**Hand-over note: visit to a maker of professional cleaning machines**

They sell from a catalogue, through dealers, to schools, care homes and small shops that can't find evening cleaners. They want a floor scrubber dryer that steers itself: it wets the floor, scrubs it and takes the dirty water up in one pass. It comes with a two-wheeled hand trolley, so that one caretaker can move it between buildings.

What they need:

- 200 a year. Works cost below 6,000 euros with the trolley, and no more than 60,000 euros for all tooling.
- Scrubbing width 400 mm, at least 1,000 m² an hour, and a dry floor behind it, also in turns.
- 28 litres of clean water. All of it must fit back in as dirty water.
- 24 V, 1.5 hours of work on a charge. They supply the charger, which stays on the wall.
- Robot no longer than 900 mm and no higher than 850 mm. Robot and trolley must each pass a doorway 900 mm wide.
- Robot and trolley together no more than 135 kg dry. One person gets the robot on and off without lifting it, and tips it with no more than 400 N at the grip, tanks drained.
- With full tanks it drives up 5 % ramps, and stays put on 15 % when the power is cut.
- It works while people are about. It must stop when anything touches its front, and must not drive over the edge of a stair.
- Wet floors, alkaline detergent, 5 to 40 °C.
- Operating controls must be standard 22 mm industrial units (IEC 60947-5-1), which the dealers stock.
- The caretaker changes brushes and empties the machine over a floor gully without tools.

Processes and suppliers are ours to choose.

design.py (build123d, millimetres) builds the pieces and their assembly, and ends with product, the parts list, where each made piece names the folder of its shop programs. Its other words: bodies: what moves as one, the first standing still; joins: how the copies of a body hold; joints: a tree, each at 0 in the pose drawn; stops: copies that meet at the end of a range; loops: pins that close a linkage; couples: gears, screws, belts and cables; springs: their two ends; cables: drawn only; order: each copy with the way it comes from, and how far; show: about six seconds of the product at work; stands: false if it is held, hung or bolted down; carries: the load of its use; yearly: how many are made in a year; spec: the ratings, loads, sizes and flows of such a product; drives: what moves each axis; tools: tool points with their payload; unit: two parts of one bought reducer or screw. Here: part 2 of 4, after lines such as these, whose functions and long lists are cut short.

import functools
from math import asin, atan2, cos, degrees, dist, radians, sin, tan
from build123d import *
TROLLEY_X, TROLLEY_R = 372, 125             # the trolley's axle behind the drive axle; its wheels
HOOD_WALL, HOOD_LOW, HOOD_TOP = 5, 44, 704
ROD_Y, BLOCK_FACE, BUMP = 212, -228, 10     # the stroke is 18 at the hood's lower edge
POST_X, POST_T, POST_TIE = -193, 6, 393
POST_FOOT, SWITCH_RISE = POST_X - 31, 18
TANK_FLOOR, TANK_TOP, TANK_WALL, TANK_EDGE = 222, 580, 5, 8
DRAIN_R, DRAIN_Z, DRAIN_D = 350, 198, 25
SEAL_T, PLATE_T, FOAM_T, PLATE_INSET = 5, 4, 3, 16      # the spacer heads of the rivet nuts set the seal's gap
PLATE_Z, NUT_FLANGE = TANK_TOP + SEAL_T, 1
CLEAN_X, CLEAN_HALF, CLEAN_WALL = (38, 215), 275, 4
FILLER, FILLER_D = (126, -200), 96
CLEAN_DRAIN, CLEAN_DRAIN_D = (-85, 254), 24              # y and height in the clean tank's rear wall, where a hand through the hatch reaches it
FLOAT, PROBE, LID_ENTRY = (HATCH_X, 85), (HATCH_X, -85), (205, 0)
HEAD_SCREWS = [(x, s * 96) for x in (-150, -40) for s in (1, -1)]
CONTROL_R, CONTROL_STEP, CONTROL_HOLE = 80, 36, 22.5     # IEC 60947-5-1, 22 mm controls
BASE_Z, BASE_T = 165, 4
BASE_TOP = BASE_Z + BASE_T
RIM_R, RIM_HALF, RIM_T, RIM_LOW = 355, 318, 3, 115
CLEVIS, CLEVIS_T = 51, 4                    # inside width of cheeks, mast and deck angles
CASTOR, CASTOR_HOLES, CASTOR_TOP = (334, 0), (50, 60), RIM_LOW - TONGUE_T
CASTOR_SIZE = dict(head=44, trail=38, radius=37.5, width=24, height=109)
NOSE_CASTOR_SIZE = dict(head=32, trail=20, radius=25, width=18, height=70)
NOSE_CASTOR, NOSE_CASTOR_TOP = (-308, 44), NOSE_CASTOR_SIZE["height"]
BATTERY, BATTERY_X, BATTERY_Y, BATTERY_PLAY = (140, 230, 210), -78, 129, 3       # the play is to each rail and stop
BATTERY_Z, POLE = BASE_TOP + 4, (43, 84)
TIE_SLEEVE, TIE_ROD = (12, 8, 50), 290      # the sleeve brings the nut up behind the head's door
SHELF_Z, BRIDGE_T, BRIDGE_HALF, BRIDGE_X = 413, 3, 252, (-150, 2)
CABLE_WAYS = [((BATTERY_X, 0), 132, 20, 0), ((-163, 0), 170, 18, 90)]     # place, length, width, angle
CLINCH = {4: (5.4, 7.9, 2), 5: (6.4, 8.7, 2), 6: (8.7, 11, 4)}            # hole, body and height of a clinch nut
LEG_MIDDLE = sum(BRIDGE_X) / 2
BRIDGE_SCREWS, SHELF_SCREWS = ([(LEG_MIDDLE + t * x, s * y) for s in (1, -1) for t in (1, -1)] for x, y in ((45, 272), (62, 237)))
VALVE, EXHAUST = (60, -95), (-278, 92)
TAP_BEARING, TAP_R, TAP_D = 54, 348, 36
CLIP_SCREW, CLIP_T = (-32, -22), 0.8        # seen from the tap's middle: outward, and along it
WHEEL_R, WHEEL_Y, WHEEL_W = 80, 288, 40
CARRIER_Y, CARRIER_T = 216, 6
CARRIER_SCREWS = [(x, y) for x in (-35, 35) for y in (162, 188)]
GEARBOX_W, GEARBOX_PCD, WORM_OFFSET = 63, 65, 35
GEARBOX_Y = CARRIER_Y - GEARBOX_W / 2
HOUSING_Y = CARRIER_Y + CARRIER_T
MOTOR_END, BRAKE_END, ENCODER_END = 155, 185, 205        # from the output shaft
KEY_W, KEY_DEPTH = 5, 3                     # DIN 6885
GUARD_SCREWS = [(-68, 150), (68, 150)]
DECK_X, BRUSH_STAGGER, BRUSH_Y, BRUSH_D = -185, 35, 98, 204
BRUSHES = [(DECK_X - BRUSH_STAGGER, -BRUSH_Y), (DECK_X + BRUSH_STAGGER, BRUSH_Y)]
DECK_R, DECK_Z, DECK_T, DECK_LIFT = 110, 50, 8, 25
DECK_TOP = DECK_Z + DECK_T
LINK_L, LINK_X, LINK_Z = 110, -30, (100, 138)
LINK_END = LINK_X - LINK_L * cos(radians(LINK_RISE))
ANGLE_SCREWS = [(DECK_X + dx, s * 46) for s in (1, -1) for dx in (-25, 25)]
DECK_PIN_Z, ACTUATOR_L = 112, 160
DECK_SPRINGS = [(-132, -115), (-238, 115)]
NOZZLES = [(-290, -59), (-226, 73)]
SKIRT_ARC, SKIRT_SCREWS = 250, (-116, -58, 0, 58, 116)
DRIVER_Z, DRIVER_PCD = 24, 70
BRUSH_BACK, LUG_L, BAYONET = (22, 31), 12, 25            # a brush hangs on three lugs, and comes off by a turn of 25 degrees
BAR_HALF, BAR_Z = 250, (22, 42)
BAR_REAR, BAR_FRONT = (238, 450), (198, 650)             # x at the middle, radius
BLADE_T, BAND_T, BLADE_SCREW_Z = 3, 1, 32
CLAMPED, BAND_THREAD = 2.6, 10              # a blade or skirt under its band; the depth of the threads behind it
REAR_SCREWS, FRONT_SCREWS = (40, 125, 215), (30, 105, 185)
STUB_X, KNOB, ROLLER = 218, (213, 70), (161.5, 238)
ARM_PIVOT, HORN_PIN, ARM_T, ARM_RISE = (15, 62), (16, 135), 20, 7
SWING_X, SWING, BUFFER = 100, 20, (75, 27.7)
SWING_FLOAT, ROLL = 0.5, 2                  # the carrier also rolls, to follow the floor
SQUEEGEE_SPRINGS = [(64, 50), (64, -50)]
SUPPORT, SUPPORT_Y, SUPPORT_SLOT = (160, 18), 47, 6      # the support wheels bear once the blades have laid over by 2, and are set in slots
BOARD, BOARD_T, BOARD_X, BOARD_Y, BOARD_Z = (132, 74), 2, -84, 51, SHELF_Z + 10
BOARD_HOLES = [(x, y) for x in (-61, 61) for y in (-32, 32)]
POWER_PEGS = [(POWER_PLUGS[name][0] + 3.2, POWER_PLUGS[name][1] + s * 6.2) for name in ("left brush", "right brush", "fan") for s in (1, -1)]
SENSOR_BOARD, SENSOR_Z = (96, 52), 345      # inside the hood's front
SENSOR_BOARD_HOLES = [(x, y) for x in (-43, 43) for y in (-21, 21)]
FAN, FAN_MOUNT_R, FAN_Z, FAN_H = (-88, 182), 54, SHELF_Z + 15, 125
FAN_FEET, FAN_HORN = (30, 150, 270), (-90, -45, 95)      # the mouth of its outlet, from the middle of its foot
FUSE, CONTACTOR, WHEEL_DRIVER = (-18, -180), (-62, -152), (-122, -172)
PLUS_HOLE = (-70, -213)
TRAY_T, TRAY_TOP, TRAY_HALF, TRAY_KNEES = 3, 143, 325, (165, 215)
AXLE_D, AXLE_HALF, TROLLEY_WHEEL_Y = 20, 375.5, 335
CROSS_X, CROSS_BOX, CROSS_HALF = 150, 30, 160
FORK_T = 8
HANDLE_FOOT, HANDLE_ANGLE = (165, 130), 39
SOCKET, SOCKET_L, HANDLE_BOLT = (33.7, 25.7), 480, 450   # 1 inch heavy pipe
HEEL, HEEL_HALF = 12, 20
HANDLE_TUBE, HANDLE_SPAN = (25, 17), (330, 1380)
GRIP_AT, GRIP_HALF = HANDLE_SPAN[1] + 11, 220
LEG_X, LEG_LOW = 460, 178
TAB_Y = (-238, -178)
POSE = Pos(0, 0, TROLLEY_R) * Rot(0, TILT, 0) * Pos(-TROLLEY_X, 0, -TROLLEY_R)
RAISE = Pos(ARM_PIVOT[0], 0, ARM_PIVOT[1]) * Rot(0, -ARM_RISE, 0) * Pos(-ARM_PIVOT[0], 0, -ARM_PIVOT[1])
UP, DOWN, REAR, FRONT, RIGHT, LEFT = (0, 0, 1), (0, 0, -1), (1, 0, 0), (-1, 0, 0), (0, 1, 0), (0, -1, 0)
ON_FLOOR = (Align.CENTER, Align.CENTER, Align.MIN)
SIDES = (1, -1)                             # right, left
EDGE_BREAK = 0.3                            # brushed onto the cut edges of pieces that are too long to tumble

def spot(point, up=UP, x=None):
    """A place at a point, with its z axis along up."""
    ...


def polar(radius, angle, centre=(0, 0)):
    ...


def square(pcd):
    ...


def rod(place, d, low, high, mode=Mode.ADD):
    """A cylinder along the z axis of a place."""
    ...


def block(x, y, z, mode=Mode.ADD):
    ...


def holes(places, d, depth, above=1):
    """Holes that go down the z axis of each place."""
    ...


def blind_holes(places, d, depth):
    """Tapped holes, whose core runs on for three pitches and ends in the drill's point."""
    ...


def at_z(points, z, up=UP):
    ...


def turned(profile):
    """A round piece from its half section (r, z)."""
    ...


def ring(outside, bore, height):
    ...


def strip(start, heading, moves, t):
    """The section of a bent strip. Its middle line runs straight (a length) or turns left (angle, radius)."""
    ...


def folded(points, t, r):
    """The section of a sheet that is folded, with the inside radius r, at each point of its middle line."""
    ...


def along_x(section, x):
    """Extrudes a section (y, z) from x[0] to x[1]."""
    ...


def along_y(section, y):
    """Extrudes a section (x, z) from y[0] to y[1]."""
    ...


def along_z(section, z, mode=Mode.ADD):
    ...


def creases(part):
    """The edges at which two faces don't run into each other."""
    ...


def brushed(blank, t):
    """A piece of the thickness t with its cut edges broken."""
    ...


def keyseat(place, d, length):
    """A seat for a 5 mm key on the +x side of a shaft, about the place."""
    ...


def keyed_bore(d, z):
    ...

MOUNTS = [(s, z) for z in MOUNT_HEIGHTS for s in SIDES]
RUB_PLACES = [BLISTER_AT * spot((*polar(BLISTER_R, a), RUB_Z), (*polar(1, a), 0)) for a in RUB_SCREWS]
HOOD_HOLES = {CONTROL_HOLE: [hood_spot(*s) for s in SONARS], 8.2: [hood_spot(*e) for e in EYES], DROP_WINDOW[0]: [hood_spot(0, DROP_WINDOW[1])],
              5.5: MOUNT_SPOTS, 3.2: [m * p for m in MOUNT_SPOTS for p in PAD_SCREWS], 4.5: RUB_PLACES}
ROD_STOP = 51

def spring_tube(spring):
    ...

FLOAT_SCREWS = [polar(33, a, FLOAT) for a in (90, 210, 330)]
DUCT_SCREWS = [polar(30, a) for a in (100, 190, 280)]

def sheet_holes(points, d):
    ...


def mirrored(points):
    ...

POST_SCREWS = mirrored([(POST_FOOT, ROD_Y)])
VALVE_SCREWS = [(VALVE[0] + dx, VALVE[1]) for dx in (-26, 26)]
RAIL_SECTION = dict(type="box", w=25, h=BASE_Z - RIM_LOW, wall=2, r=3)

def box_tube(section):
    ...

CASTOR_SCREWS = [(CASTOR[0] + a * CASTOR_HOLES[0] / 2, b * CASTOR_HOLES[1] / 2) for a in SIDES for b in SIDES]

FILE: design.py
def make_battery_bar():
    with BuildPart() as part:
        with BuildSketch():
            RectangleRounded(30, 300, 5)
            sheet_holes([(0, 0)], 6.6)
        extrude(amount=BRIDGE_T)
    return part.part


def make_tie_sleeve():
    return ring(*TIE_SLEEVE)


POST_NUTS = [spot((POST_X + BRIDGE_T, s * ROD_Y, POST_TIE), REAR) for s in SIDES]
FAN_MOUNTS = [polar(FAN_MOUNT_R, a, FAN) for a in FAN_FEET]
STANDOFFS = [(BOARD_X + x, s * BOARD_Y + y) for s in SIDES for x, y in BOARD_HOLES]
UNIT_SCREWS = [(x, y + s * half) for (x, y), half in ((FUSE, 35), (CONTACTOR, 28), (WHEEL_DRIVER, 46)) for s in SIDES]


def make_bridge():  # the shelf over the batteries
    t, top = BRIDGE_T, SHELF_Z - BRIDGE_T / 2
    with BuildPart() as part:
        block(BRIDGE_X, (-BRIDGE_HALF, BRIDGE_HALF), (SHELF_Z - t, SHELF_Z))
        along_y(folded([(BRIDGE_X[0], top), (POST_X + t / 2, top), (POST_X + t / 2, POST_TIE - 13)], t, 3), (-ROD_Y - 20, ROD_Y + 20))
        with BuildSketch(Plane.XY.offset(SHELF_Z - t)):
            for place, length, width, angle in CABLE_WAYS:
                with Locations(place):
                    SlotOverall(length, width, rotation=angle)
        extrude(amount=t, mode=Mode.SUBTRACT)
        holes(POST_NUTS, CLINCH[6][0], t)
        for points, d in (([PLUS_HOLE], 18), (SHELF_SCREWS, 6.6), (FAN_MOUNTS, CLINCH[5][0]), (UNIT_SCREWS, CLINCH[4][0]), (HEAD_SCREWS, 5), (STANDOFFS, 3)):
            holes(at_z(points, SHELF_Z), d, t)
    return part.part


LEG_NUTS = at_z([(x - LEG_MIDDLE, y) for x, y in SHELF_SCREWS[:2]], SHELF_Z - BRIDGE_T)


def make_bridge_leg():  # with one taken off, that side's battery slides out; the hood posts hold the shelf meanwhile
    t, y, half = BRIDGE_T, BRIDGE_HALF - BRIDGE_T / 2, BRIDGE_X[1] - LEG_MIDDLE
    low, top = BASE_TOP + t / 2, SHELF_Z - 1.5 * t
    with BuildPart() as part:
        along_x(folded([(y + 34, low), (y, low), (y, top), (y - 25, top)], t, 3), (-half, half))
        with BuildSketch(Plane.XZ):  # the batteries breathe through it
            with Locations((0, (low + top) / 2)):
                RectangleRounded(90, 160, 20)
        extrude(amount=RIM_R, both=True, mode=Mode.SUBTRACT)
        holes(at_z([(x - LEG_MIDDLE, y) for x, y in BRIDGE_SCREWS[:2]], BASE_TOP + t), 6.6, t)
        holes(LEG_NUTS, CLINCH[6][0], t)
    return part.part


def bare_board(size=BOARD, screws=BOARD_HOLES):
    with BuildPart() as part:
        with BuildSketch():
            RectangleRounded(*size, 3)
            sheet_holes(screws, 3.2)
        extrude(amount=BOARD_T)
    return part.part


def make_sensor_board():
    return bare_board(SENSOR_BOARD, SENSOR_BOARD_HOLES)


def make_control_board():
    return bare_board()


def make_power_board():  # with holes for the pegs of its motor sockets
    with BuildPart() as part:
        add(bare_board())
        holes(at_z(POWER_PEGS, BOARD_T), 3, BOARD_T)
    return part.part


# ---------------------------------------------------------------- wheel drives
def make_wheel_carrier():
    t = CARRIER_T
    with BuildPart() as part:
        along_x(folded([(CARRIER_Y + t / 2, WHEEL_R - 42), (CARRIER_Y + t / 2, BASE_Z - t / 2), (150, BASE_Z - t / 2)], t, 8), (-48, 48))
        face = spot((0, HOUSING_Y, WHEEL_R), RIGHT)
        holes([face], 35, t)
        holes([face * Pos(*p) for p in square(GEARBOX_PCD)], 6.6, t)
        holes(at_z(CARRIER_SCREWS, BASE_Z), 6, t)
    return part.part


# N7 seats for two 6203 bearings (17 x 40 x 12). The 17 x 30 x 7 lip seal goes in last, from the wheel's side:
# until then a 24 mm sleeve passes the web and backs the inner ring, so that the shaft is not pressed in through the balls
HOUSING_L, WEB_BORE, WEB_Z = 44, 27, (34.2, 36.5)
HOUSING_OUTSIDE = [(40, 0), (40, 8), (26, 8), (26, HOUSING_L - 1), (25, HOUSING_L)]
BEARING_SEAT = [(20.6, 0), (19.99, 0.6), (19.99, WEB_Z[0]), (WEB_BORE / 2, WEB_Z[0])]
SEAL_SEAT = [(15.5, HOUSING_L), (15, HOUSING_L - 1), (15, WEB_Z[1]), (WEB_BORE / 2, WEB_Z[1])]


def make_bearing_housing():
    with BuildPart() as part:
        add(turned(HOUSING_OUTSIDE + SEAL_SEAT + BEARING_SEAT[::-1]))
        holes(at_z(square(GEARBOX_PCD), 8), 6.6, 8)
    return part.part


# z = 0 is the carrier's outer face: gearbox seat, k5 bearing seat, collar, k5 seat for bearing and seal, wheel seat
WHEEL_SHAFT = [(0, -64), (6.3, -64), (6.99, -63.3), (6.99, -2), (7.8, -2), (8.505, -1.3), (8.505, 12), (10.5, 12), (10.5, 22), (8.505, 22), (8.505, 47), (8, 48), (7.49, 48), (7.49, 78.8), (6.8, 79.5), (0, 79.5)]
WHEEL_KEYS = [(14, -35, 25), (15, 63, 25)]  # shaft diameter, middle, length


def make_wheel_shaft():
    with BuildPart() as part:
        add(turned(WHEEL_SHAFT))
        for d, z, length in WHEEL_KEYS:
            keyseat(Pos(0, 0, z), d, length)
        blind_holes([Pos(0, 0, WHEEL_SHAFT[-1][1])], 5, 12)
    return part.part


def make_wheel_guard():
    with BuildPart() as part:
        with BuildSketch() as outline:
            Polygon((-74, 161), (-74, 100), (-52, 68), (-16, 42), (16, 42), (52, 68), (74, 100), (74, 161), align=None)
            fillet(outline.vertices().filter_by(lambda v: v.Y < 120), 30)
            sheet_holes(GUARD_SCREWS, CLINCH[4][0])
            sheet_holes([(0, WHEEL_R)], 7)
        extrude(amount=2)
    return part.part


# ---------------------------------------------------------------- brush deck
SKIRT_WAYS = [degrees(atan2(y, x - DECK_X)) for x, y in BRUSHES]
DECK_EDGE_HOLES = [spot((*polar(DECK_R, way + a, brush), DECK_Z + DECK_T / 2), (*polar(1, way + a), 0)) for brush, way in zip(BRUSHES, SKIRT_WAYS) for a in SKIRT_SCREWS]
DECK_GEARBOX_SCREWS = [(x + dx, y + dy) for x, y in BRUSHES for dx, dy in square(GEARBOX_PCD)]


def deck_blank():
    with BuildPart() as part:
        with BuildSketch(Plane.XY.offset(DECK_Z)) as plan:
            with Locations(*BRUSHES):
                Circle(DECK_R)
            fillet([v for v in plan.vertices() if dist((v.X, v.Y), (DECK_X, 0)) < 50], 60)
            sheet_holes(BRUSHES, 30)
            sheet_holes(DECK_GEARBOX_SCREWS, 6.6)
            sheet_holes(NOZZLES, 8)
            sheet_holes(ANGLE_SCREWS, 6)
            sheet_holes(DECK_SPRINGS, 4)
        extrude(amount=DECK_T)
    return part.part


def make_deck():
    with BuildPart() as part:
        add(deck_blank())
        blind_holes(DECK_EDGE_HOLES, 4, BAND_THREAD)
    return part.part


def curved_strip(inside, t, arc, z, screws, screw_z):
    """A strip rolled about the z axis, evenly to both sides of +x, with screw holes at the given angles."""
    with BuildPart() as part:
        along_z(strip(polar(inside + t / 2, -arc / 2), 90 - arc / 2, [(arc, inside + t / 2)], t), z)
        holes([spot((*polar(inside + t, a), screw_z), (*polar(1, a), 0)) for a in screws], 4.5, t + 1)
    return part.part


def make_skirt():
    return curved_strip(DECK_R, BLADE_T, SKIRT_ARC, (6, DECK_TOP), SKIRT_SCREWS, DECK_Z + DECK_T / 2)


def skirt_band_blank():
    return curved_strip(DECK_R + CLAMPED, BAND_T, SKIRT_ARC, (DECK_Z - 4, DECK_TOP), SKIRT_SCREWS, DECK_Z + DECK_T / 2)


def make_skirt_band():
    return brushed(skirt_band_blank(), BAND_T)


def make_deck_angle():  # one piece for both sides
    t, y, reach = CLEVIS_T, (CLEVIS + CLEVIS_T) / 2, LINK_END - DECK_X
    with BuildPart() as part:
        along_x(folded([(56, DECK_TOP + t / 2), (y, DECK_TOP + t / 2), (y, 136)], t, 5), (-57, 57))
        pins = [(0, DECK_PIN_Z), *[(s * reach, z - DECK_LIFT / 2) for s in SIDES for z in LINK_Z]]
        holes([spot((x, y + t / 2, z), RIGHT) for x, z in pins], 8.4, t)
        holes(at_z([(x - DECK_X, y) for x, y in ANGLE_SCREWS[:2]], DECK_TOP + t), 6.6, t)
    return part.part


LINK_SECTION = dict(type="rect", w=CLEVIS - 1, h=16)


def make_link():
    with BuildPart() as part:
        block((-LINK_L - 10, 10), (-LINK_SECTION["w"] / 2, LINK_SECTION["w"] / 2), (-LINK_SECTION["h"] / 2, LINK_SECTION["h"] / 2))
        holes([spot((x, CLEVIS / 2, 0), RIGHT) for x in (0, -LINK_L)], 8.2, CLEVIS)
    return part.part


PIN_D, PIN_GRIP, HORN_GRIP = 7.95, CLEVIS + 2 * CLEVIS_T + 0.8, 32.4


def pin_profile(grip):
    """A headed pin with a groove for a DIN 6799 6 clip; z = 0 is under the head."""
    r = PIN_D / 2
    return [(0, -2), (6, -2), (6, 0), (r, 0), (r, grip), (3, grip), (3, grip + 0.8), (r, grip + 0.8), (r, grip + 2.2), (r - 0.6, grip + 2.8), (0, grip + 2.8)]


def make_pivot_pin():
    return turned(pin_profile(PIN_GRIP))


def make_horn_pin():
    return turned(pin_profile(HORN_GRIP))


SPACER = (16, 8.2, 15)


def make_pin_spacer():
    return ring(*SPACER)


def seat_profile(r, height):
    return [(2.5, 0), (17, 0), (17, 3), (r, 3), (r, height - 3), (r - 2, height), (6, height), (6, 6), (2.5, 6)]


SPRING_SEAT, SQUEEGEE_SEAT = seat_profile(12, 30), seat_profile(12.5, 12)
DECK_SPRING = dict(wire=2, outer=30, active_coils=8, free_length=140, fitted_length=BASE_Z - DECK_TOP - DECK_LIFT - 6)


def make_spring_seat():
    return turned(SPRING_SEAT)


def make_deck_spring():
    return spring_tube(DECK_SPRING)


# z = 0 is the gearbox's lower face: driver seat, collar, gearbox seat
BRUSH_SHAFT = [(0, -33.5), (6.8, -33.5), (7.49, -32.8), (7.49, -14), (10, -14), (10, 0), (6.99, 0), (6.99, 61.8), (6.3, 62.5), (0, 62.5)]
BRUSH_KEYS = [(14, 28, 25), (15, -24, 14)]


def make_brush_shaft():
    with BuildPart() as part:
        add(turned(BRUSH_SHAFT))
        for d, z, length in BRUSH_KEYS:
            keyseat(Pos(0, 0, z), d, length)
        blind_holes([Pos(0, 0, BRUSH_SHAFT[-1][1]), spot((0, 0, BRUSH_SHAFT[0][1]), DOWN)], 5, 12)
    return part.part


DRIVER_OUTSIDE = [(15, 0), (16, 1), (16, 10), (45, 10), (45, 20)]
DRIVER_ANGLES = (60, 180, 300)
DRIVER_SCREWS = [polar(DRIVER_PCD / 2, a) for a in DRIVER_ANGLES]


def make_brush_driver():
    with BuildPart() as part:
        add(turned([(0, 0), *DRIVER_OUTSIDE, (0, 20)]))
        keyed_bore(15, (0, 20))
        holes(at_z(DRIVER_SCREWS, 20), 6, 10)
    return part.part


CUSHION = (46, 33, 4)


def make_brush_cushion():  # closed-cell sponge: it presses the brush onto the heads of its lugs, and lets it tilt to the floor
    return ring(*CUSHION)


# ---------------------------------------------------------------- squeegee
def arc_angle(face, y):
    return degrees(asin(y / face[1]))


def bar_holes(face, places, way):
    """Screw places on the rear (way 1) or the front face (way -1) of the bar."""
    angles = [arc_angle(face, s * y) for s in SIDES for y in places]
    return [spot((*polar(face[1], a, (face[0] - face[1], 0)), BLADE_SCREW_Z), (*polar(way, a), 0)) for a in angles]


REAR_HOLES, FRONT_HOLES = bar_holes(BAR_REAR, REAR_SCREWS, 1), bar_holes(BAR_FRONT, FRONT_SCREWS, -1)


def bar_plan():
    with BuildSketch() as plan:
        with Locations((BAR_REAR[0] - BAR_REAR[1], 0)):
            Circle(BAR_REAR[1])
        with Locations((BAR_FRONT[0] - BAR_FRONT[1], 0)):
            Circle(BAR_FRONT[1], mode=Mode.SUBTRACT)
        Rectangle(4 * BAR_HALF, 2 * BAR_HALF, mode=Mode.INTERSECT)
    return plan.sketch


def make_squeegee_bar():
    with BuildPart() as part:
        along_z(bar_plan(), BAR_Z)
        for points, d in (([(STUB_X, 0)], HOSE_STUB[1]), (mirrored([KNOB]), 8), (mirrored([ROLLER]), 5)):
            holes(at_z(points, BAR_Z[1]), d, BAR_Z[1] - BAR_Z[0])
        blind_holes(REAR_HOLES + FRONT_HOLES, 4, BAND_THREAD)
    return part.part


def blade(face, places, inside, t, low):
    angles = [arc_angle(face, s * y) for s in SIDES for y in places]
    return curved_strip(face[1] + inside, t, 2 * arc_angle(face, BAR_HALF - 1), (low, BAR_Z[1]), angles, BLADE_SCREW_Z)


def make_rear_blade():
    return blade(BAR_REAR, REAR_SCREWS, 0, BLADE_T, 0)


def rear_band_blank():
    return blade(BAR_REAR, REAR_SCREWS, CLAMPED, BAND_T, BAR_Z[0])


def make_rear_band():
    return brushed(rear_band_blank(), BAND_T)


NOTCH, NOTCH_ANGLES = (6, 16), range(-18, 19, 6)


def make_front_blade():  # the water passes through its notches
    with BuildPart() as part:
        add(blade(BAR_FRONT, FRONT_SCREWS, -BLADE_T, BLADE_T, 0))
        with Locations([Rot(0, 0, a) * Pos(BAR_FRONT[1], 0) for a in NOTCH_ANGLES]):
            Box(20, *NOTCH, mode=Mode.SUBTRACT)
    return part.part


def front_band_blank():
    return blade(BAR_FRONT, FRONT_SCREWS, -CLAMPED - BAND_T, BAND_T, BAR_Z[0])


def make_front_band():
    return brushed(front_band_blank(), BAND_T)


HOSE_STUB = (32, 28, 22)


def make_hose_stub():  # for 32 mm hose
    return ring(*HOSE_STUB)


def make_squeegee_carrier():
    t, (x, z) = CLEVIS_T, (SUPPORT[0], SUPPORT[1] - BAR_Z[1])
    with BuildPart() as part:
        with BuildSketch() as plan:
            Polygon((64, -38), (182, -38), (200, -86), (228, -86), (228, 86), (200, 86), (182, 38), (64, 38), align=None)
            fillet(plan.vertices(), 8)
            sheet_holes([(STUB_X, 0)], 44)
            sheet_holes(mirrored([KNOB]), 9)
            sheet_holes([(SWING_X, 0)], 6.6)
            sheet_holes(mirrored([BUFFER]), 4)
        extrude(amount=t)
        for s in SIDES:  # ears for the support wheels
            along_x(folded([(s * 30, t / 2), (s * (SUPPORT_Y - t / 2), t / 2), (s * (SUPPORT_Y - t / 2), z - 10)], t, 5), (x - 14, x + 14))
        with BuildSketch(Plane.XZ):
            with Locations((x, z)):
                SlotCenterToCenter(SUPPORT_SLOT, 5.5, rotation=90)
        extrude(amount=SUPPORT_Y + 1, both=True, mode=Mode.SUBTRACT)
    return part.part


ARM_Z = (BAR_Z[1] + CLEVIS_T + 2 + SWING_FLOAT, 83.5)
ARM_KNEE, SWING_HOLE, SWING_MOUTH = (88, ARM_Z[1]), 10.2, (13, 10)       # ahead of the knee, the raised arm's back lies level
SPRING_BAR_AT = Pos(SQUEEGEE_SPRINGS[0][0], 0, (RAISE * Pos(ARM_KNEE[0], 0, ARM_KNEE[1])).position.Z)
SPRING_BAR_SCREWS = [(-9, 0), (9, 0)]
ARM_THREADS = [RAISE.inverse() * SPRING_BAR_AT * Pos(*p) for p in SPRING_BAR_SCREWS]
# Both together and the squeegee's weight put 60 N on the blades
SQUEEGEE_SPRING = dict(wire=2.5, outer=31, active_coils=8, free_length=116, fitted_length=round(BASE_Z - SPRING_BAR_AT.position.Z - CLEVIS_T - 6, 2))
SWING_PIN = [(0, 0), (10, 0), (10, 2), (4.98, 2), (4.98, 40.2), (4, 40.2), (4, 41.5), (4.98, 41.5), (4.98, 43.4), (4.4, 44), (0, 44)]    # groove for DIN 6799 8


def make_swing_pin():
    with BuildPart() as part:
        add(turned(SWING_PIN))
        blind_holes([spot((0, 0, 0), DOWN)], 6, 12)
    return part.part


def arm_outline():
    with BuildSketch() as outline:
        Polygon((2, ARM_Z[0]), (SWING_X + 14, ARM_Z[0]), (SWING_X + 14, ARM_Z[1]), ARM_KNEE, polar(46, 180 - ARM_RISE, ARM_KNEE), (33, 118), (33, 146), (2, 146), align=None)
        fillet(outline.vertices().filter_by(lambda v: v.X < SWING_X), 8)
    return outline.sketch


def horn_slot():
    with BuildSketch() as slot:
        with Locations((HORN_PIN[0] + 3.1, HORN_PIN[1])):
            SlotCenterToCenter(6, 8.2)
    return slot.sketch


def swing_window():
    with BuildSketch() as window:
        with Locations((SWING_X, ARM_Z[0] + 4)):
            RectangleRounded(SWING_HOLE + 0.1, 25, 4.1, align=(Align.CENTER, Align.MIN))
    return window.sketch


def make_lift_arm():  # the slot lets the squeegee float; the window holds the swing pin fore and aft, and lets it lean sideways
    with BuildPart() as part:
        with BuildSketch(Plane.XZ):
            add(arm_outline())
            add([horn_slot(), swing_window()], mode=Mode.SUBTRACT)
            sheet_holes([ARM_PIVOT], 8.1)
        extrude(amount=ARM_T / 2, both=True)
        holes([Pos(SWING_X, 0, ARM_Z[1])], SWING_HOLE, ARM_Z[1] - ARM_Z[0])
        r, depth = SWING_MOUTH[0] / 2, SWING_MOUTH[1]
        add(Pos(SWING_X, 0, ARM_Z[1]) * turned([(0, 1), (r, 1), (r, -depth), (0, -depth - 0.6 * r)]), mode=Mode.SUBTRACT)
        blind_holes(ARM_THREADS, 5, 14)
    return part.part


SPRING_BAR_SEATS = [(0, y) for _, y in SQUEEGEE_SPRINGS]


def make_spring_bar():
    with BuildPart() as part:
        with BuildSketch():
            SlotCenterToCenter(dist(*SQUEEGEE_SPRINGS), 34, rotation=90)
            sheet_holes(SPRING_BAR_SCREWS, 5.5)
            sheet_holes(SPRING_BAR_SEATS, 4)
        extrude(amount=CLEVIS_T)
    return part.part


def make_squeegee_seat():
    return turned(SQUEEGEE_SEAT)


def make_squeegee_spring():
    return spring_tube(SQUEEGEE_SPRING)


END_ROLLER = (32, 8.3, 10)


def make_end_roller():
    return ring(*END_ROLLER)


ROLLER_SLEEVE = [(2.75, 0), (4, 0), (4, 10.4), (7, 10.4), (7, 12), (2.75, 12)]


def make_roller_sleeve():
    return turned(ROLLER_SLEEVE)


# ---------------------------------------------------------------- trolley
TRAY_WING = TROLLEY_R - AXLE_D / 2
TRAY_SLOPE = degrees(atan2(TRAY_TOP - TRAY_WING, TRAY_KNEES[1] - TRAY_KNEES[0]))


def tray_blank():
    t, front, rear = TRAY_T, -45, CROSS_X - 12
    top, wing = TRAY_TOP - t / 2, TRAY_WING - t / 2
    half = [(TRAY_KNEES[0], top), (TRAY_KNEES[1], wing), (TRAY_HALF, wing)]
    with BuildPart() as part:
        along_x(folded([(-y, z) for y, z in half[::-1]] + half, t, 4), (front, rear))
        block((rear, HANDLE_FOOT[0] - HEEL), (-CROSS_HALF, CROSS_HALF), (TRAY_TOP - t, TRAY_TOP))
        for s in SIDES:
            block((rear, CROSS_X + 3), sorted((s * (TRAY_KNEES[1] + 6), s * TRAY_HALF)), (TRAY_WING - t, TRAY_WING))
            slope = spot((0, s * TRAY_KNEES[0], top), (0, s * sin(radians(TRAY_SLOPE)), cos(radians(TRAY_SLOPE))))
            add(slope * Pos(-150, 28.5 * s - 23, -t / 2) * Solid.make_box(150 + front, 46, t))
            add(slope * Pos(-11, 29 * s - 22, -t) * Solid.make_box(22, 44, 2 * t), mode=Mode.SUBTRACT)  # the axle's way
            block((-11, 11), sorted((s * (TRAY_KNEES[1] - 9), s * (TRAY_KNEES[1] + 8))), (wing - t, wing + 4 * t), Mode.SUBTRACT)
        with BuildSketch(Plane.XY.offset(TRAY_TOP - t)):  # the robot's rim stops against this edge
            with BuildLine():
                ThreePointArc((front, -155), (-8.2, 0), (front, 155))
                Line((front, -155), (front, 155))
            make_face()
        extrude(amount=t, mode=Mode.SUBTRACT)
    return part.part


def make_tray():
    return brushed(tray_blank(), TRAY_T)


def on_trolley(x, z):
    """Where a point of the upright robot's side view lies in the trolley's."""
    p = (POSE * Pos(x, 0, z)).position
    return p.X, p.Z


def fork_blank():
    top, back = TRAY_TOP - TRAY_T, CROSS_X - CROSS_BOX / 2
    with BuildPart() as part:
        with BuildSketch():
            Polygon(on_trolley(100, RIM_LOW), on_trolley(85, RIM_LOW - 5), on_trolley(85, RIM_LOW - 14), on_trolley(300, 78), (-30, 92), (20, 92), (back, top - CROSS_BOX), (back, top), (-30, top), on_trolley(337, RIM_LOW), align=None)
            sheet_holes([(0, TROLLEY_R)], AXLE_D + 0.4)
        extrude(amount=FORK_T)
    return part.part


def make_fork():  # goes under the chassis rail
    return brushed(fork_blank(), FORK_T)


def make_axle():
    with BuildPart() as part:
        rod(Pos(), AXLE_D, -AXLE_HALF, AXLE_HALF)
        blind_holes([spot((0, 0, s * AXLE_HALF), (0, 0, s)) for s in SIDES], 8, 16)
    return part.part


AXLE_COLLAR = (30, 20.5, 9.5)


def make_axle_collar():
    return ring(*AXLE_COLLAR)


CROSS_SECTION = dict(type="box", w=CROSS_BOX, h=CROSS_BOX, wall=4, r=4.1)


def make_cross_box():
    with BuildPart() as part:
        along_z(box_tube(CROSS_SECTION), (-CROSS_HALF, CROSS_HALF))
        chamfer(creases(part.part), EDGE_BREAK)
    return part.part


CROSS_TUBE, GRIP_BAR, LEG_TUBE = (AXLE_D, AXLE_D - 4, 2 * TRAY_HALF), (22, 18, 2 * GRIP_HALF), (30, 26)


def make_cross_tube():
    return ring(*CROSS_TUBE)


def make_tab():
    top = TROLLEY_R + AXLE_D / 2 + TRAY_T / 2
    with BuildPart() as part:
        along_y(folded([(CROSS_X - 10, top), (CROSS_X + 11, top), polar(54, -55, (CROSS_X + 11, top))], TRAY_T, 4), TAB_Y)
    return part.part


def make_heel():  # on the cross box, so that the socket's foot is welded all round
    with BuildPart() as part:
        block((-HEEL / 2, HEEL / 2), (-HEEL / 2, HEEL / 2), (-HEEL_HALF, HEEL_HALF))
    return part.part


def make_handle_socket():  # along z; its foot is mitred to cross box and heel
    with BuildPart() as part:
        rod(Pos(), SOCKET[0], -20, SOCKET_L)
        rod(Pos(), SOCKET[1], -20, SOCKET_L, Mode.SUBTRACT)
        split(bisect_by=Plane(origin=(0, 0, 0), z_dir=(sin(radians(HANDLE_ANGLE)), 0, cos(radians(HANDLE_ANGLE)))))
        chamfer(part.edges().group_by(Axis.Z)[-1], EDGE_BREAK)
        holes([spot((0, SOCKET[0] / 2, HANDLE_BOLT), RIGHT)], 6.6, SOCKET[0] + 1)
    return part.part


def make_handle():
    with BuildPart() as part:
        rod(Pos(), HANDLE_TUBE[0], *HANDLE_SPAN)
        rod(Pos(), HANDLE_TUBE[1], *HANDLE_SPAN, Mode.SUBTRACT)
        holes([spot((0, SOCKET[0] / 2, HANDLE_BOLT), RIGHT)], 6.6, SOCKET[0])
    return part.part


def make_grip_bar():
    return ring(*GRIP_BAR)


LEG_TOP = HANDLE_FOOT[1] + (LEG_X - HANDLE_FOOT[0]) * tan(radians(HANDLE_ANGLE)) - SOCKET[0] / 2 / cos(radians(HANDLE_ANGLE))
LEG_L = LEG_TOP - LEG_LOW - 5


def make_leg():  # parks the empty trolley
    with BuildPart() as part:
        add(ring(*LEG_TUBE, LEG_L + 20))
        split(bisect_by=Plane(origin=(0, 0, LEG_L), z_dir=(-sin(radians(HANDLE_ANGLE)), 0, cos(radians(HANDLE_ANGLE)))), keep=Keep.BOTTOM)
    return part.part


# ---------------------------------------------------------------- standard parts
def hexagon(across, z, mode=Mode.ADD):
    with BuildSketch(mode=Mode.PRIVATE) as sketch:
        RegularPolygon(across / 2, 6, major_radius=False)
    along_z(sketch.sketch, z, mode)


def shank(d, length):
    tip = min(0.6, 0.12 * d)
    return [(0, -length), (d / 2 - tip, -length), (d / 2, tip - length), (d / 2, 0)]


@functools.cache
def cap_screw(d, length):  # ISO 4762
    head, key = {3: (5.5, 2.5), 4: (7, 3), 5: (8.5, 4), 6: (10, 5), 8: (13, 6)}[d]
    with BuildPart() as part:
        add(turned(shank(d, length) + [(head / 2, 0), (head / 2, 0.9 * d), (head / 2 - 0.1 * d, d), (0, d)]))
        hexagon(key, (0.45 * d, d), Mode.SUBTRACT)
    return part.part


@functools.cache
def button_screw(d, length):  # ISO 7380
    head, key, h = {4: 7.6, 5: 9.5, 6: 10.5, 8: 14}[d], {4: 2.5, 5: 3, 6: 4, 8: 5}[d], 0.55 * d
    with BuildPart() as part:
        add(turned(shank(d, length) + [(head / 2, 0), (head / 2, 0.15 * h), (0.45 * head, 0.4 * h), (0.2 * head, h), (0, h)]))
        hexagon(key, (0.4 * h, h), Mode.SUBTRACT)
    return part.part


@functools.cache
def hex_bolt(length):  # ISO 4017 M6
    with BuildPart() as part:
        add(turned(shank(6, length) + [(0, 0)]))
        hexagon(10, (0, 4))
    return part.part


@functools.cache
def tapping_screw(d, length):
    head, h = 1.9 * d, 0.83 * d
    with BuildPart() as part:
        add(turned([(0, -length), (0.1 * d, -length), (d / 2, 0.8 * d - length), (d / 2, 0), (head / 2, 0), (head / 2, 0.58 * h), (0.33 * head, h), (0, h)]))
        for a, b in ((0.25 * head, 0.1 * d), (0.1 * d, 0.25 * head)):
            block((-a, a), (-b, b), (0.5 * h, h), Mode.SUBTRACT)
    return part.part


@functools.cache
def nut(d, across, height, collar=0):
    with BuildPart() as part:
        hexagon(across, (0, height))
        if collar:
            rod(Pos(), 0.9 * across, height, height + collar)
        rod(Pos(), d, 0, height + collar, Mode.SUBTRACT)
    return part.part


def e_clip(groove, outside, t):  # DIN 6799, open toward +x
    with BuildPart() as part:
        add(ring(outside, groove, t))
        block((0, outside), (-0.42 * groove, 0.42 * groove), (0, t), Mode.SUBTRACT)
    return part.part


@functools.cache
def key(length):  # DIN 6885 A, standing on x = 0
    with BuildPart() as part:
        with BuildSketch(Plane.YZ):
            SlotOverall(length, KEY_W, rotation=90)
        extrude(amount=KEY_W)
    return part.part


def cable_bush():  # drawn free: squeezed by a fifth between a 4 mm lead and a 12 mm hole; its 3.5 groove grips the 4 mm wall, whose face is z = 0
    return turned([(1.5, -7), (5.8, -7), (7, -3.5), (6.5, -3.5), (6.5, 0), (8, 0), (8, 2), (4.5, 3), (3.5, 9), (1.5, 9)])

def brush_lug():  # ISO 7379 8 x 12; z = 0 is its shoulder
    with BuildPart() as part:
        add(turned(shank(6, 11) + [(4, 0), (4, LUG_L), (6.5, LUG_L), (6.5, LUG_L + 5), (6, LUG_L + 5.5), (0, LUG_L + 5.5)]))
        hexagon(4, (LUG_L + 2, LUG_L + 5.5), Mode.SUBTRACT)
    return part.part


def circlip():  # DIN 471 16 x 1
    with BuildPart() as part:
        add(ring(20, 15.2, 1))
        block((0, 11), (-1, 1), (0, 1), Mode.SUBTRACT)
    return part.part


@functools.cache
def clinch_nut(d):  # z = 0 lies on the sheet
    hole, body, height = CLINCH[d]
    return turned([(d / 2, -0.9), (hole / 2, -0.9), (hole / 2, 0), (body / 2, 0), (body / 2, height), (d / 2, height)])


def edge_trim(length, width):  # lines a slot in the shelf, whose top is z = 0
    with BuildPart() as part:
        for grow, z in ((2, (-BRIDGE_T - 1, -BRIDGE_T)), (0, (-BRIDGE_T, 0)), (4, (0, 1))):
            with BuildSketch(Plane.XY.offset(z[0])):
                SlotOverall(length + grow, width + grow)
                SlotOverall(length - 3, width - 3, mode=Mode.SUBTRACT)
            extrude(amount=z[1] - z[0])
    return part.part


def grommet(wall):  # for an 18 mm hole in a wall whose face is z = 0
    return turned([(6.5, -wall - 1.5), (9.5, -wall - 1.5), (10, -wall), (9, -wall), (9, 0), (11.5, 0), (11.5, 2), (6.5, 2)])


# ---------------------------------------------------------------- bought units
WORM_AXIS = spot((0, WORM_OFFSET, 0), REAR)


def gearbox():
    h = GEARBOX_W / 2
    with BuildPart() as part:
        with BuildSketch():
            with Locations((0, 13.5)):
                RectangleRounded(80, 107, 10)
        extrude(amount=h, both=True)
        rod(Pos(), 25.2, -h, h, Mode.SUBTRACT)
        rod(Pos(), 56, -10, 10, Mode.SUBTRACT)
        rod(WORM_AXIS, 19, -22, 22, Mode.SUBTRACT)
        rod(WORM_AXIS, 10.1, -32, 40, Mode.SUBTRACT)
        holes(at_z(square(GEARBOX_PCD), h) + at_z(square(GEARBOX_PCD), -h, DOWN), 6, 14)
    return part.part


def gearbox_output():
    with BuildPart() as part:
        rod(Pos(), 25, -GEARBOX_W / 2, GEARBOX_W / 2)
        rod(Pos(), 53, -9.8, 9.8)
        keyed_bore(14, (-GEARBOX_W / 2, GEARBOX_W / 2))
    return part.part


def motor_stator():
    with BuildPart() as part:
        add(WORM_AXIS * turned([(5.05, 40), (31, 40), (31, MOTOR_END - 3), (28, MOTOR_END), (5.05, MOTOR_END), (5.05, 135), (20, 135), (20, 60), (5.05, 60)]))
    return part.part


def motor_rotor(tail):
    with BuildPart() as part:
        add(WORM_AXIS * turned([(0, -30), (5, -30), (5, -20), (8, -20), (8, 20), (5, 20), (5, 60.3), (19.5, 60.3), (19.5, 120), (11, 120), (11, 134.7), (5, 134.7), (5, tail), (0, tail)]))
    return part.part


def motor_brake():
    with BuildPart() as part:
        add(WORM_AXIS * turned([(5.1, MOTOR_END), (28, MOTOR_END), (28, BRAKE_END - 2), (26, BRAKE_END), (5.1, BRAKE_END)]))
    return part.part


def encoder():
    with BuildPart() as part:
        add(WORM_AXIS * turned([(5.1, BRAKE_END), (24, BRAKE_END), (24, ENCODER_END - 2), (22, ENCODER_END), (0, ENCODER_END), (0, BRAKE_END + 11), (5.1, BRAKE_END + 11)]))
    return part.part


def actuator_case():  # z = 0 is the rod's pin when drawn in; the pins lie along y
    with BuildPart() as part:
        add(turned([(6.1, 36), (15, 36), (18, 39), (18, 146), (0, 146), (0, 100), (6.1, 100)]))
        block((-9, 9), (-10, 10), (146, ACTUATOR_L + 9))
        holes([spot((0, 10, ACTUATOR_L), RIGHT)], 8.1, 20)
    return part.part


def actuator_rod():
    with BuildPart() as part:
        block((-8, 8), (-16, 16), (-8, 30))
        block((-8, 8), (-10.2, 10.2), (-8, 24), Mode.SUBTRACT)
        rod(Pos(), 12, 30, 99)
        holes([spot((0, 16, 0), RIGHT)], 8.1, 32)
    return part.part


def tyre(radius, seat, z, edge):
    with BuildPart() as part:
        rod(Pos(), 2 * radius, *z)
        fillet(creases(part.part), edge)
        rod(Pos(), 2 * seat, *z, Mode.SUBTRACT)
    return part.part


def wheel_centre():  # z = 0 is the middle of the tread
    with BuildPart() as part:
        add(turned([(0, -18), (18, -18), (18, 4), (52, 4), (52, -20), (58, -20), (58, 20), (52, 20), (52, 14), (0, 14)]))
        keyed_bore(15, (-18, 14))
    return part.part


def trolley_hub():  # z = 0 is its inner face
    return turned([(10.1, 0), (20, 0), (20, 22), (92, 22), (92, 2), (99, 2), (99, 53), (96, 53), (96, 50), (97, 50), (97, 47), (92, 47), (92, 27), (20, 27), (20, 40), (10.1, 40)])


def wheel_cap():
    return turned([(0, 56), (70, 55.5), (98, 54), (98, 53), (95.9, 53), (95.9, 49.9), (96.6, 49.9), (95.9, 47), (94, 47), (94, 52), (70, 53.5), (0, 54)])


def castor_fork(head, trail, radius, width, height):  # z = 0 is the castor's top face
    axle = (trail, radius - height)
    with BuildPart() as part:
        rod(Pos(), head, -14, -3.1)
        with BuildSketch(Plane.XZ):
            Polygon((-0.3 * head, -12), (trail - 7, axle[1] - 6), (trail + 8, axle[1] - 6), (trail + 8, axle[1] + 6), (0.3 * head, -12), align=None)
        extrude(amount=width / 2 + 3, both=True)
        block((-head, 3 * trail), (-width / 2 - 0.3, width / 2 + 0.3), (-height, -14), Mode.SUBTRACT)
        rod(spot((axle[0], 0, axle[1]), RIGHT), 8, -width / 2 - 5, width / 2 + 5)
        rod(Pos(), 12.1, -14, 0, Mode.SUBTRACT)
        rod(Pos(), 20.2, -14, -10, Mode.SUBTRACT)
    return part.part


def castor_wheel(radius, width, **_):
    return tyre(radius, 4.1, (-width / 2, width / 2), 5)


def castor_top(plate):
    with BuildPart() as part:
        add(turned([(0, 0), (16, 0), (16, -3), (6, -3), (6, -10.1), (10, -10.1), (10, -13), (0, -13)]))
        if plate:
            with BuildSketch():
                RectangleRounded(CASTOR_HOLES[0] + 18, CASTOR_HOLES[1] + 16, 6)
                sheet_holes([(x - CASTOR[0], y) for x, y in CASTOR_SCREWS], 6.6)
            extrude(amount=-3)
        else:
            rod(Pos(), 8, 0, 14)
    return part.part


def brush():  # z = 0 is the floor; its slots run both ways from their keyholes, so that it fits either driver
    low, top = BRUSH_BACK
    with BuildPart() as part:
        add(turned([(55, 0), (BRUSH_D / 2, 0), (96, low), (99, low), (99, top), (17.2, top), (16.2, top - 1), (16.2, low), (58, low)]))
        with BuildSketch(Plane.XY.offset(low)):
            for a in DRIVER_ANGLES:
                SlotArc(Edge.make_three_point_arc(*[polar(DRIVER_PCD / 2, a + k * BAYONET) for k in (-1, 0, 1)]), 8.5)
        extrude(amount=top - low, mode=Mode.SUBTRACT)
        holes(at_z(DRIVER_SCREWS + [polar(80, a) for a in range(0, 360, 45)], top), 14, top)
    return part.part


def battery():
    with BuildPart() as part:
        with BuildSketch():
            RectangleRounded(*BATTERY[:2], 6)
        extrude(amount=BATTERY[2])
        for s in SIDES:
            rod(Pos(POLE[0], s * POLE[1]), 16, BATTERY[2], BATTERY[2] + 14)
    return part.part


def fan_case():  # z = 0 is its foot
    with BuildPart() as part:
        add(turned([(0, 0), (63, 0), (63, 4), (38, 4), (38, 62), (65, 62), (65, FAN_H - 5), (60, FAN_H), (16, FAN_H), (16, FAN_H - 12), (61, FAN_H - 12), (61, 70), (4.05, 70), (4.05, 56), (20, 56), (20, 10), (0, 10)]))
        rod(spot(FAN_HORN, REAR), 32, 0, 75)
        rod(spot(FAN_HORN, REAR), 28, 0, 76, Mode.SUBTRACT)
        add([spot(FAN_HORN, REAR) * Pos(x - 1, -14, 0) * Solid.make_box(2, 28, 3) for x in (-5, 5)])  # a grille in the outlet
        rod(Pos(), 122, 70, FAN_H - 12, Mode.SUBTRACT)
        holes(at_z([(x - FAN[0], y - FAN[1]) for x, y in FAN_MOUNTS], 4), 5.5, 4)
        holes(at_z(DUCT_SCREWS, FAN_H), 4, 9)
    return part.part


def fan_rotor():
    with BuildPart() as part:
        add(turned([(0, 10.2), (19.5, 10.2), (19.5, 55.8), (4, 55.8), (4, 90), (58, 90), (58, 92), (0, 92)]))
        with Locations((0, 0, 100)), PolarLocations(38, 7):
            Box(38, 2, 18)
    return part.part


def barrel(length):
    """The M22 x 1.5 body of a panel unit, below its face."""
    return [(0, -length), (11, -length), (11, 0)]


def push_button():
    return turned(barrel(42) + [(14.8, 0), (14.8, 6), (13.5, 8), (11.5, 8), (11.5, 7), (0, 7.5)])


def selector():
    with BuildPart() as part:
        add(turned(barrel(42) + [(14.8, 0), (14.8, 8), (12, 10), (0, 10)]))
        with BuildSketch(Plane.XZ):
            Polygon((-13, 10), (13, 10), (11, 17), (-8, 25), (-12, 24), align=None)
        extrude(amount=3.5, both=True)
    return part.part


def stop_button():
    return turned(barrel(42) + [(12, 0), (12, 10), (10, 12), (10, 16), (13, 20), (15, 31), (14, 33), (0, 34)])


def beacon_base():
    return turned(barrel(20) + [(36, 0), (36, 22), (35, 24), (0, 24)])


def beacon_lens():
    return turned([(31, 24), (34, 24), (33.5, 40), (30, 46), (15, 49), (0, 49.5), (0, 47), (28, 44), (31, 39)])


def sonar():
    return turned(barrel(26) + [(17, 0), (17, 1), (15.5, 2.5), (9, 2.5), (8, 1), (0, 1)])


def charge_socket():
    with BuildPart() as part:
        add(turned(barrel(24) + [(14, 0), (14, 4), (9.5, 4), (9.5, -8), (0, -8)]))
        holes(at_z([polar(4.5, a) for a in (0, 120, 240)], -8), 2.5, 8)
    return part.part


def drop_sensor():  # M12 x 1
    return turned([(0, -26), (6, -26), (6, 0), (8, 0), (8, 2), (5, 3), (0, 3)])


def pole_cap():  # covers the whole post, and lets its lead out along +x; z = 0 is its top
    with BuildPart() as part:
        add(tube_cap(22, 15.4, 16, 2))
        rod(spot((0, 0, 9), REAR), 6.5, 0, 12, Mode.SUBTRACT)
        block((0, 12), (-3.25, 3.25), (9, 16), Mode.SUBTRACT)
    return part.part


def breaker():
    with BuildPart() as part:
        add(eared_unit(22, 58, 26, 35))
        block((-4, 4), (-20, -14), (26, 38))  # its lever
    return part.part


def tank_outlet():  # z = 0 is the face under its flange; G1/4 in both ends
    return turned([(6.5, -26), *barrel(26)[1:], (18, 0), (18, 4), (6.5, 4)])


def push_in():  # G1/4, straight, for 8 mm tube
    return turned([(3, -8), (6.5, -8), (6.5, 0), (8, 0), (8, 20), (4, 20), (4, 3), (3, 3)])


def push_in_elbow():  # G1/4; it swivels, and its 8 mm socket looks along +x
    with BuildPart() as part:
        add(turned([(3, -8), (6.5, -8), (6.5, 0), (8.5, 0), (8.5, 22), (0, 22), (0, 16), (3, 16)]))
        rod(spot((0, 0, 13), REAR), 15, 4, 24)
        rod(spot((0, 0, 13), REAR), 5, 0, 24, Mode.SUBTRACT)
        rod(spot((0, 0, 13), REAR), 8, 7, 24, Mode.SUBTRACT)
    return part.part


def level_switch():
    return turned(barrel(24) + [(15, 0), (15, 4), (4, 4), (4, 16), (13, 16), (13, 42), (4, 42), (4, 50), (0, 50)])


def pipe_connector():
    return turned([(13, -40), (15, -40), (16, -20), (18, -20), (18, 0), (24, 0), (24, 4), (20, 4), (20, 24), (16.05, 24), (16.05, 4), (13, 4)])


def pipe_elbow():  # throws the dirty water at the rear wall, away from the float; z = 0 is the pipe's end
    with BuildPart() as part:
        with BuildSketch():
            Circle(17)
            Circle(14, mode=Mode.SUBTRACT)
        revolve(axis=Axis((18, 0, 0), RIGHT), revolution_arc=90)
        add(spot((18, 0, 18), REAR) * ring(34, 28, 18))
        add(Pos(0, 0, -18) * ring(38, 32.1, 18))
    return part.part


def float_cage():  # z = 0 is the face that lies on its gasket
    with BuildPart() as part:
        add(turned([(14, 0), (39, 0), (39, -3), (27, -3), (27, -70), (0, -70), (0, -67), (24, -67), (24, -3), (14, -3)]))
        with Locations((0, 0, -36)), PolarLocations(25, 6):
            Box(8, 14, 52, mode=Mode.SUBTRACT)
        holes(at_z([(x - FLOAT[0], y - FLOAT[1]) for x, y in FLOAT_SCREWS], 0), 4.5, 3)
    return part.part


def float_ball():
    with BuildPart() as part:
        Sphere(22)
    return part.part


def valve():  # the water runs along +y; z = 0 is its foot
    with BuildPart() as part:
        block((-32, 32), (-9, 9), (0, 2))
        block((-15, 15), (-18, 18), (2, 36))
        rod(Pos(), 26, 36, 48)
        way = spot((0, 0, 25), RIGHT)
        holes([way * Pos(0, 0, 18), spot((0, -18, 25), LEFT)], 13, 10)  # G1/4
        rod(way, 4, -18, 18, Mode.SUBTRACT)
        holes(at_z([(x - VALVE[0], 0) for x, _ in VALVE_SCREWS], 2), 4.5, 2)
    return part.part


def strainer():  # it stands under the filler, and is screwed out by hand; the mesh in its windows is left out
    with BuildPart() as part:
        add(turned([(3, -8), (6.5, -8), (6.5, 0), (14, 0), (14, 32), (12, 34), (0, 34), (0, 32), (12, 32), (12, 2), (3, 2)]))
        with Locations((0, 0, 16)), PolarLocations(13, 4):
            Box(8, 12, 24, mode=Mode.SUBTRACT)
    return part.part


def filler_plug():  # drawn free; z = 0 lies on the top plate; its slit valve lets air in and no water out
    with BuildPart() as part:
        add(turned([(0, -10), (FILLER_D / 2 - 2, -10), (FILLER_D / 2 + 0.9, -PLATE_T), (FILLER_D / 2 + 0.9, 0), (FILLER_D / 2 + 7, 0), (FILLER_D / 2 + 7, 2), (FILLER_D / 2 - 4, 2), (FILLER_D / 2 - 6, -7), (0, -7)]))
        block((-30, 30), (-2, 2), (-7, 2))  # the grip
        add(Pos(0, 20, -14) * turned([(0, 0), (1, 0), (5, 4), (0, 4)]))
    return part.part


def clean_plug():  # drawn free; z = 0 lies on the clean tank's wall; its bead holds it against vacuum and water, which pull with 6 N
    r = CLEAN_DRAIN_D / 2
    with BuildPart() as part:
        add(turned([(0, -8), (r - 0.5, -8), (r + 1, -CLEAN_WALL), (r + 0.4, -CLEAN_WALL), (r + 0.4, 0), (r + 2.5, 0), (r + 2.5, 2), (0, 2)]))
        block((-9, 9), (-2, 2), (1, 14))  # the grip
    return part.part


def y_fitting():
    with BuildPart() as part:
        rod(Pos(), 13, -8, 0)
        block((-17, 17), (-8, 8), (0, 22))
        rod(Pos(), 6, -8, 8, Mode.SUBTRACT)
        block((-10, 10), (-3, 3), (4, 10), Mode.SUBTRACT)
        holes(at_z([(-10, 0), (10, 0)], 22), 6, 18)
    return part.part


def eared_unit(x, y, height, ears):
    """A sealed electric unit with a screw ear at each end."""
    with BuildPart() as part:
        with BuildSketch():
            RectangleRounded(x, y, 3)
        extrude(amount=height)
        block((-9, 9), (-ears - 6, ears + 6), (0, 3))
        holes(at_z([(0, ears), (0, -ears)], 3), 4.5, 3)
    return part.part


def bumper_switch():  # z = 0 lies on the post; the plunger is drawn pressed in by 2
    with BuildPart() as part:
        block((-10, 10), (-7, 6), (0, 14))
        rod(Pos(0, -4), 4, 14, 16)
        holes(at_z([(-6, 0), (6, 0)], 0, DOWN), 3, 7)
    return part.part


def standoff():
    with BuildPart() as part:
        hexagon(5.5, (0, 10))
        rod(Pos(), 3, -5, 0)
        holes([Pos(0, 0, 10)], 3, 7)
    return part.part


def star_knob():
    with BuildPart() as part:
        add(turned(shank(8, 20) + [(9, 0), (9, 13), (20, 15), (20, 23), (17, 25), (0, 25)]))
        with PolarLocations(24, 6):
            Cylinder(8, 30, align=ON_FLOOR, mode=Mode.SUBTRACT)
    return part.part


def hose_clip():  # of spring strip, drawn free, a little smaller than the tap; its mouth looks outward, along +x
    z, (x, y), r, t = DRAIN_Z - BASE_TOP, CLIP_SCREW, TAP_D / 2 - 0.2, CLIP_T
    with BuildPart() as part:
        along_y(folded([(x - 7, t / 2), (-r - t, t / 2), (-r - t, z + 4)], t, 1), (y - 7, y + 7))
        along_y(Pos(0, z) * strip(polar(r + t / 2, 55), 145, [(250, r + t / 2)], t), (y - 7, y + 7))
        holes([Pos(x, y, t)], 4.5, t)
    return part.part


def tube_cap(outside, bore, length, floor):
    return turned([(0, 0), (outside / 2 - 2, 0), (outside / 2, 2), (outside / 2, length), (bore / 2, length), (bore / 2, floor), (0, floor)])


def tube_plug():  # z = 0 lies on the tube's end
    return turned([(0, 3), (8, 3), (10, 1.5), (10, 0), (8.2, 0), (8.2, -10), (7.4, -12), (6, -12), (6, 0), (0, 0)])


def rail_plug():  # x = 0 lies on the rail's end
    w, h, inside = RAIL_SECTION["w"], RAIL_SECTION["h"], 2 * RAIL_SECTION["wall"] - 0.4
    with BuildPart() as part:
        with BuildSketch(Plane.YZ):
            RectangleRounded(w, h - 1, 3)
        extrude(amount=-2)
        along_x(box_tube(dict(w=w - inside, h=h - inside, wall=2, r=2.5)), (0, 12))
    return part.part


def eye():  # M8 x 1
    return turned([(0, -16), (4, -16), (4, 0), (5.5, 0), (5.5, 1), (3, 1.5), (0, 1.5)])


def probe():  # its stem sticks in a cable bush; z = 0 is the lid's face
    return turned([(0, -10), (1.2, -10), (2.1, -8), (2.1, 9), (5, 9), (5, 13), (2.5, 13), (2.5, 36), (0, 36)])


@functools.cache
def rivet_nut(d, head=NUT_FLANGE):  # closed end; z = 0 lies on the wall; the bulge behind the wall is left out
    body, flange, depth = {4: (3, 4, 11), 6: (4.5, 7, 14)}[d]
    return turned([(0, -depth - 3), (body, -depth - 3), (body, 0), (flange, 0), (flange, head), (d / 2, head), (d / 2, -depth), (0, -depth)])


BARB_L, CUFF = 28, (DRAIN_D + 6, DRAIN_D - 0.6, 25)
TAP_TAIL, TAP_BALL = -62, 28


def drain_barb():
    r = DRAIN_D / 2
    return turned([(r - 2, -TANK_WALL), (r, -TANK_WALL), (r, 0), (r + 2.5, 0), (r + 2.5, 3), (r, 3), (r, BARB_L), (r - 2, BARB_L)])


def hose_clamp():  # its worm lies toward +x
    with BuildPart() as part:
        add(ring(CUFF[0] + 1, CUFF[0] - 0.6, 12))
        rod(spot((CUFF[0] / 2 + 4, 0, 6), RIGHT), 8.4, -10, 10)
    return part.part


def drain_tap():  # z = 0 is the middle of its ball, whose stem looks along +x
    r, body = DRAIN_D / 2, TAP_D / 2
    with BuildPart() as part:
        add(turned([(10, TAP_TAIL), (r, TAP_TAIL), (r, TAP_TAIL + CUFF[2]), (body, TAP_TAIL + CUFF[2]), (body, 20), (14, 24), (14, 38), (10, 38)]))
        Sphere(TAP_BALL / 2 + 0.05, mode=Mode.SUBTRACT)
        rod(spot((0, 0, 0), REAR), 8.1, 0, body + 1, Mode.SUBTRACT)
    return part.part


def tap_handle():  # with stem and ball; drawn shut
    with BuildPart() as part:
        Sphere(TAP_BALL / 2)
        rod(spot((0, 0, 0), REAR), 8, 0, TAP_D / 2 + 1)
        with BuildSketch(Plane.YZ.offset(TAP_D / 2 + 0.5)):
            SlotOverall(40, 9)
        extrude(amount=7)
        rod(spot((0, 0, 0), RIGHT), 19, -TAP_BALL, TAP_BALL, Mode.SUBTRACT)
    return part.part


def nozzle():
    with BuildPart() as part:
        add(turned([(0, -10), (4, -10), (4, 0), (5.5, 0), (5.5, 20), (0, 20)]))
        hexagon(12, (0, 5))
        rod(Pos(), 4, -10, 20, Mode.SUBTRACT)
        rod(Pos(), 6, 5, 20, Mode.SUBTRACT)
    return part.part


def rubber_mount(d, height, thread, studs):
    with BuildPart() as part:
        rod(Pos(), d, 0, height)
        rod(Pos(), thread, -studs[0], height + studs[1])
    return part.part


def lid_pad():
    return turned([(0, -3), (8.4, -3), (10, 0), (0, 0)])


def insert(d):  # heat-set, 10 long
    return turned([(d / 2, -10), (d / 2 + 0.5, -10), (d / 2 + 0.5, 0), (d / 2, 0)])


def threaded_rod(length):
    return turned(shank(6, length) + [(0, 0)])


def panel_nut():  # M22 x 1.5
    return nut(22, 27, 5)


def lock_nut(d):  # ISO 10511
    return nut(d, *{4: (7, 3.2, 1.8), 5: (8, 4.7, 1.5), 6: (10, 5.2, 1.8), 8: (13, 6.8, 2.4)}[d])


# ---------------------------------------------------------------- places, in the upright robot
def raised(places, by):
    return [p * Pos(0, 0, by) for p in places]


def behind(places, by):
    """The far side of a wall, looking the other way."""
    return [p * Pos(0, 0, -by) * Rot(180, 0, 0) for p in places]


def on_edge(y):
    """Stands a flat piece, drawn as seen from the left, with its right face at y."""
    return Pos(0, y, 0) * Rot(90, 0, 0)


def pin_place(x, z, width=CLEVIS + 2 * CLEVIS_T):
    return spot((x, -width / 2, z), RIGHT)


DECK_UP = Pos(0, 0, DECK_LIFT)
BOTH_WAYS = [Rot(0, 0, 0), Rot(0, 0, 180)]
HOOD_DISH = {CONTROL_HOLE: 0.33, 8.2: 0.07}     # how far the hood's curve lifts a nut off the wall
SONAR_NUTS = behind(HOOD_HOLES[CONTROL_HOLE], HOOD_WALL + HOOD_DISH[CONTROL_HOLE])
EYE_NUTS = behind(HOOD_HOLES[8.2], HOOD_WALL + HOOD_DISH[8.2])
RODS = [spot((BLOCK_FACE, s * ROD_Y, z), REAR) for s, z in MOUNTS]
STOP_DISCS = raised(RODS, ROD_STOP)
SWITCHES = [spot((POST_X, s * ROD_Y, z + SWITCH_RISE), REAR) for s, z in MOUNTS]
SWITCH_SCREWS = behind([p * Pos(x, 0) for p in SWITCHES for x in (-6, 6)], POST_T)
POST_BOLTS = at_z(POST_SCREWS, BASE_TOP + POST_T) + [spot((POST_X - POST_T, s * ROD_Y, POST_TIE), FRONT) for s in SIDES]
RUB_NUTS = behind(RUB_PLACES, HOOD_WALL + BAND_T + 0.06)

GEARBOXES = [spot((0, s * GEARBOX_Y, WHEEL_R), LEFT) for s in SIDES]
HUBS = [spot((0, s * HOUSING_Y, WHEEL_R), (0, s, 0)) for s in SIDES]
BEARINGS = [hub * Pos(0, 0, z) for hub in HUBS for z in (0, 22)]
HOUSING_SCREWS = [hub * Pos(x, y, 8) for hub in HUBS for x, y in square(GEARBOX_PCD)]
WHEELS = raised(HUBS, WHEEL_Y - HOUSING_Y)
GUARD_PLACES = [spot((x, s * RIM_HALF, z), (0, s, 0)) for s in SIDES for x, z in GUARD_SCREWS]
CASTOR_AT, NOSE_AT = Pos(*CASTOR, CASTOR_TOP), Pos(*NOSE_CASTOR, NOSE_CASTOR_TOP)
CASTOR_AXLE, NOSE_AXLE = (at * spot((c["trail"], 0, c["radius"] - c["height"]), RIGHT) for at, c in ((CASTOR_AT, CASTOR_SIZE), (NOSE_AT, NOSE_CASTOR_SIZE)))

SPINDLES = [DECK_UP * spot((x, y, DECK_TOP), UP, (0, y, 0)) for x, y in BRUSHES]
BRUSH_GEARBOXES = raised(SPINDLES, GEARBOX_W / 2)
BRUSH_FLOORS = raised(SPINDLES, -DECK_TOP)
SHAFT_WASHERS = raised(SPINDLES, GEARBOX_W) + behind(BRUSH_FLOORS, -DRIVER_Z)
DRIVER_FACE = DRIVER_Z + DRIVER_OUTSIDE[2][1]
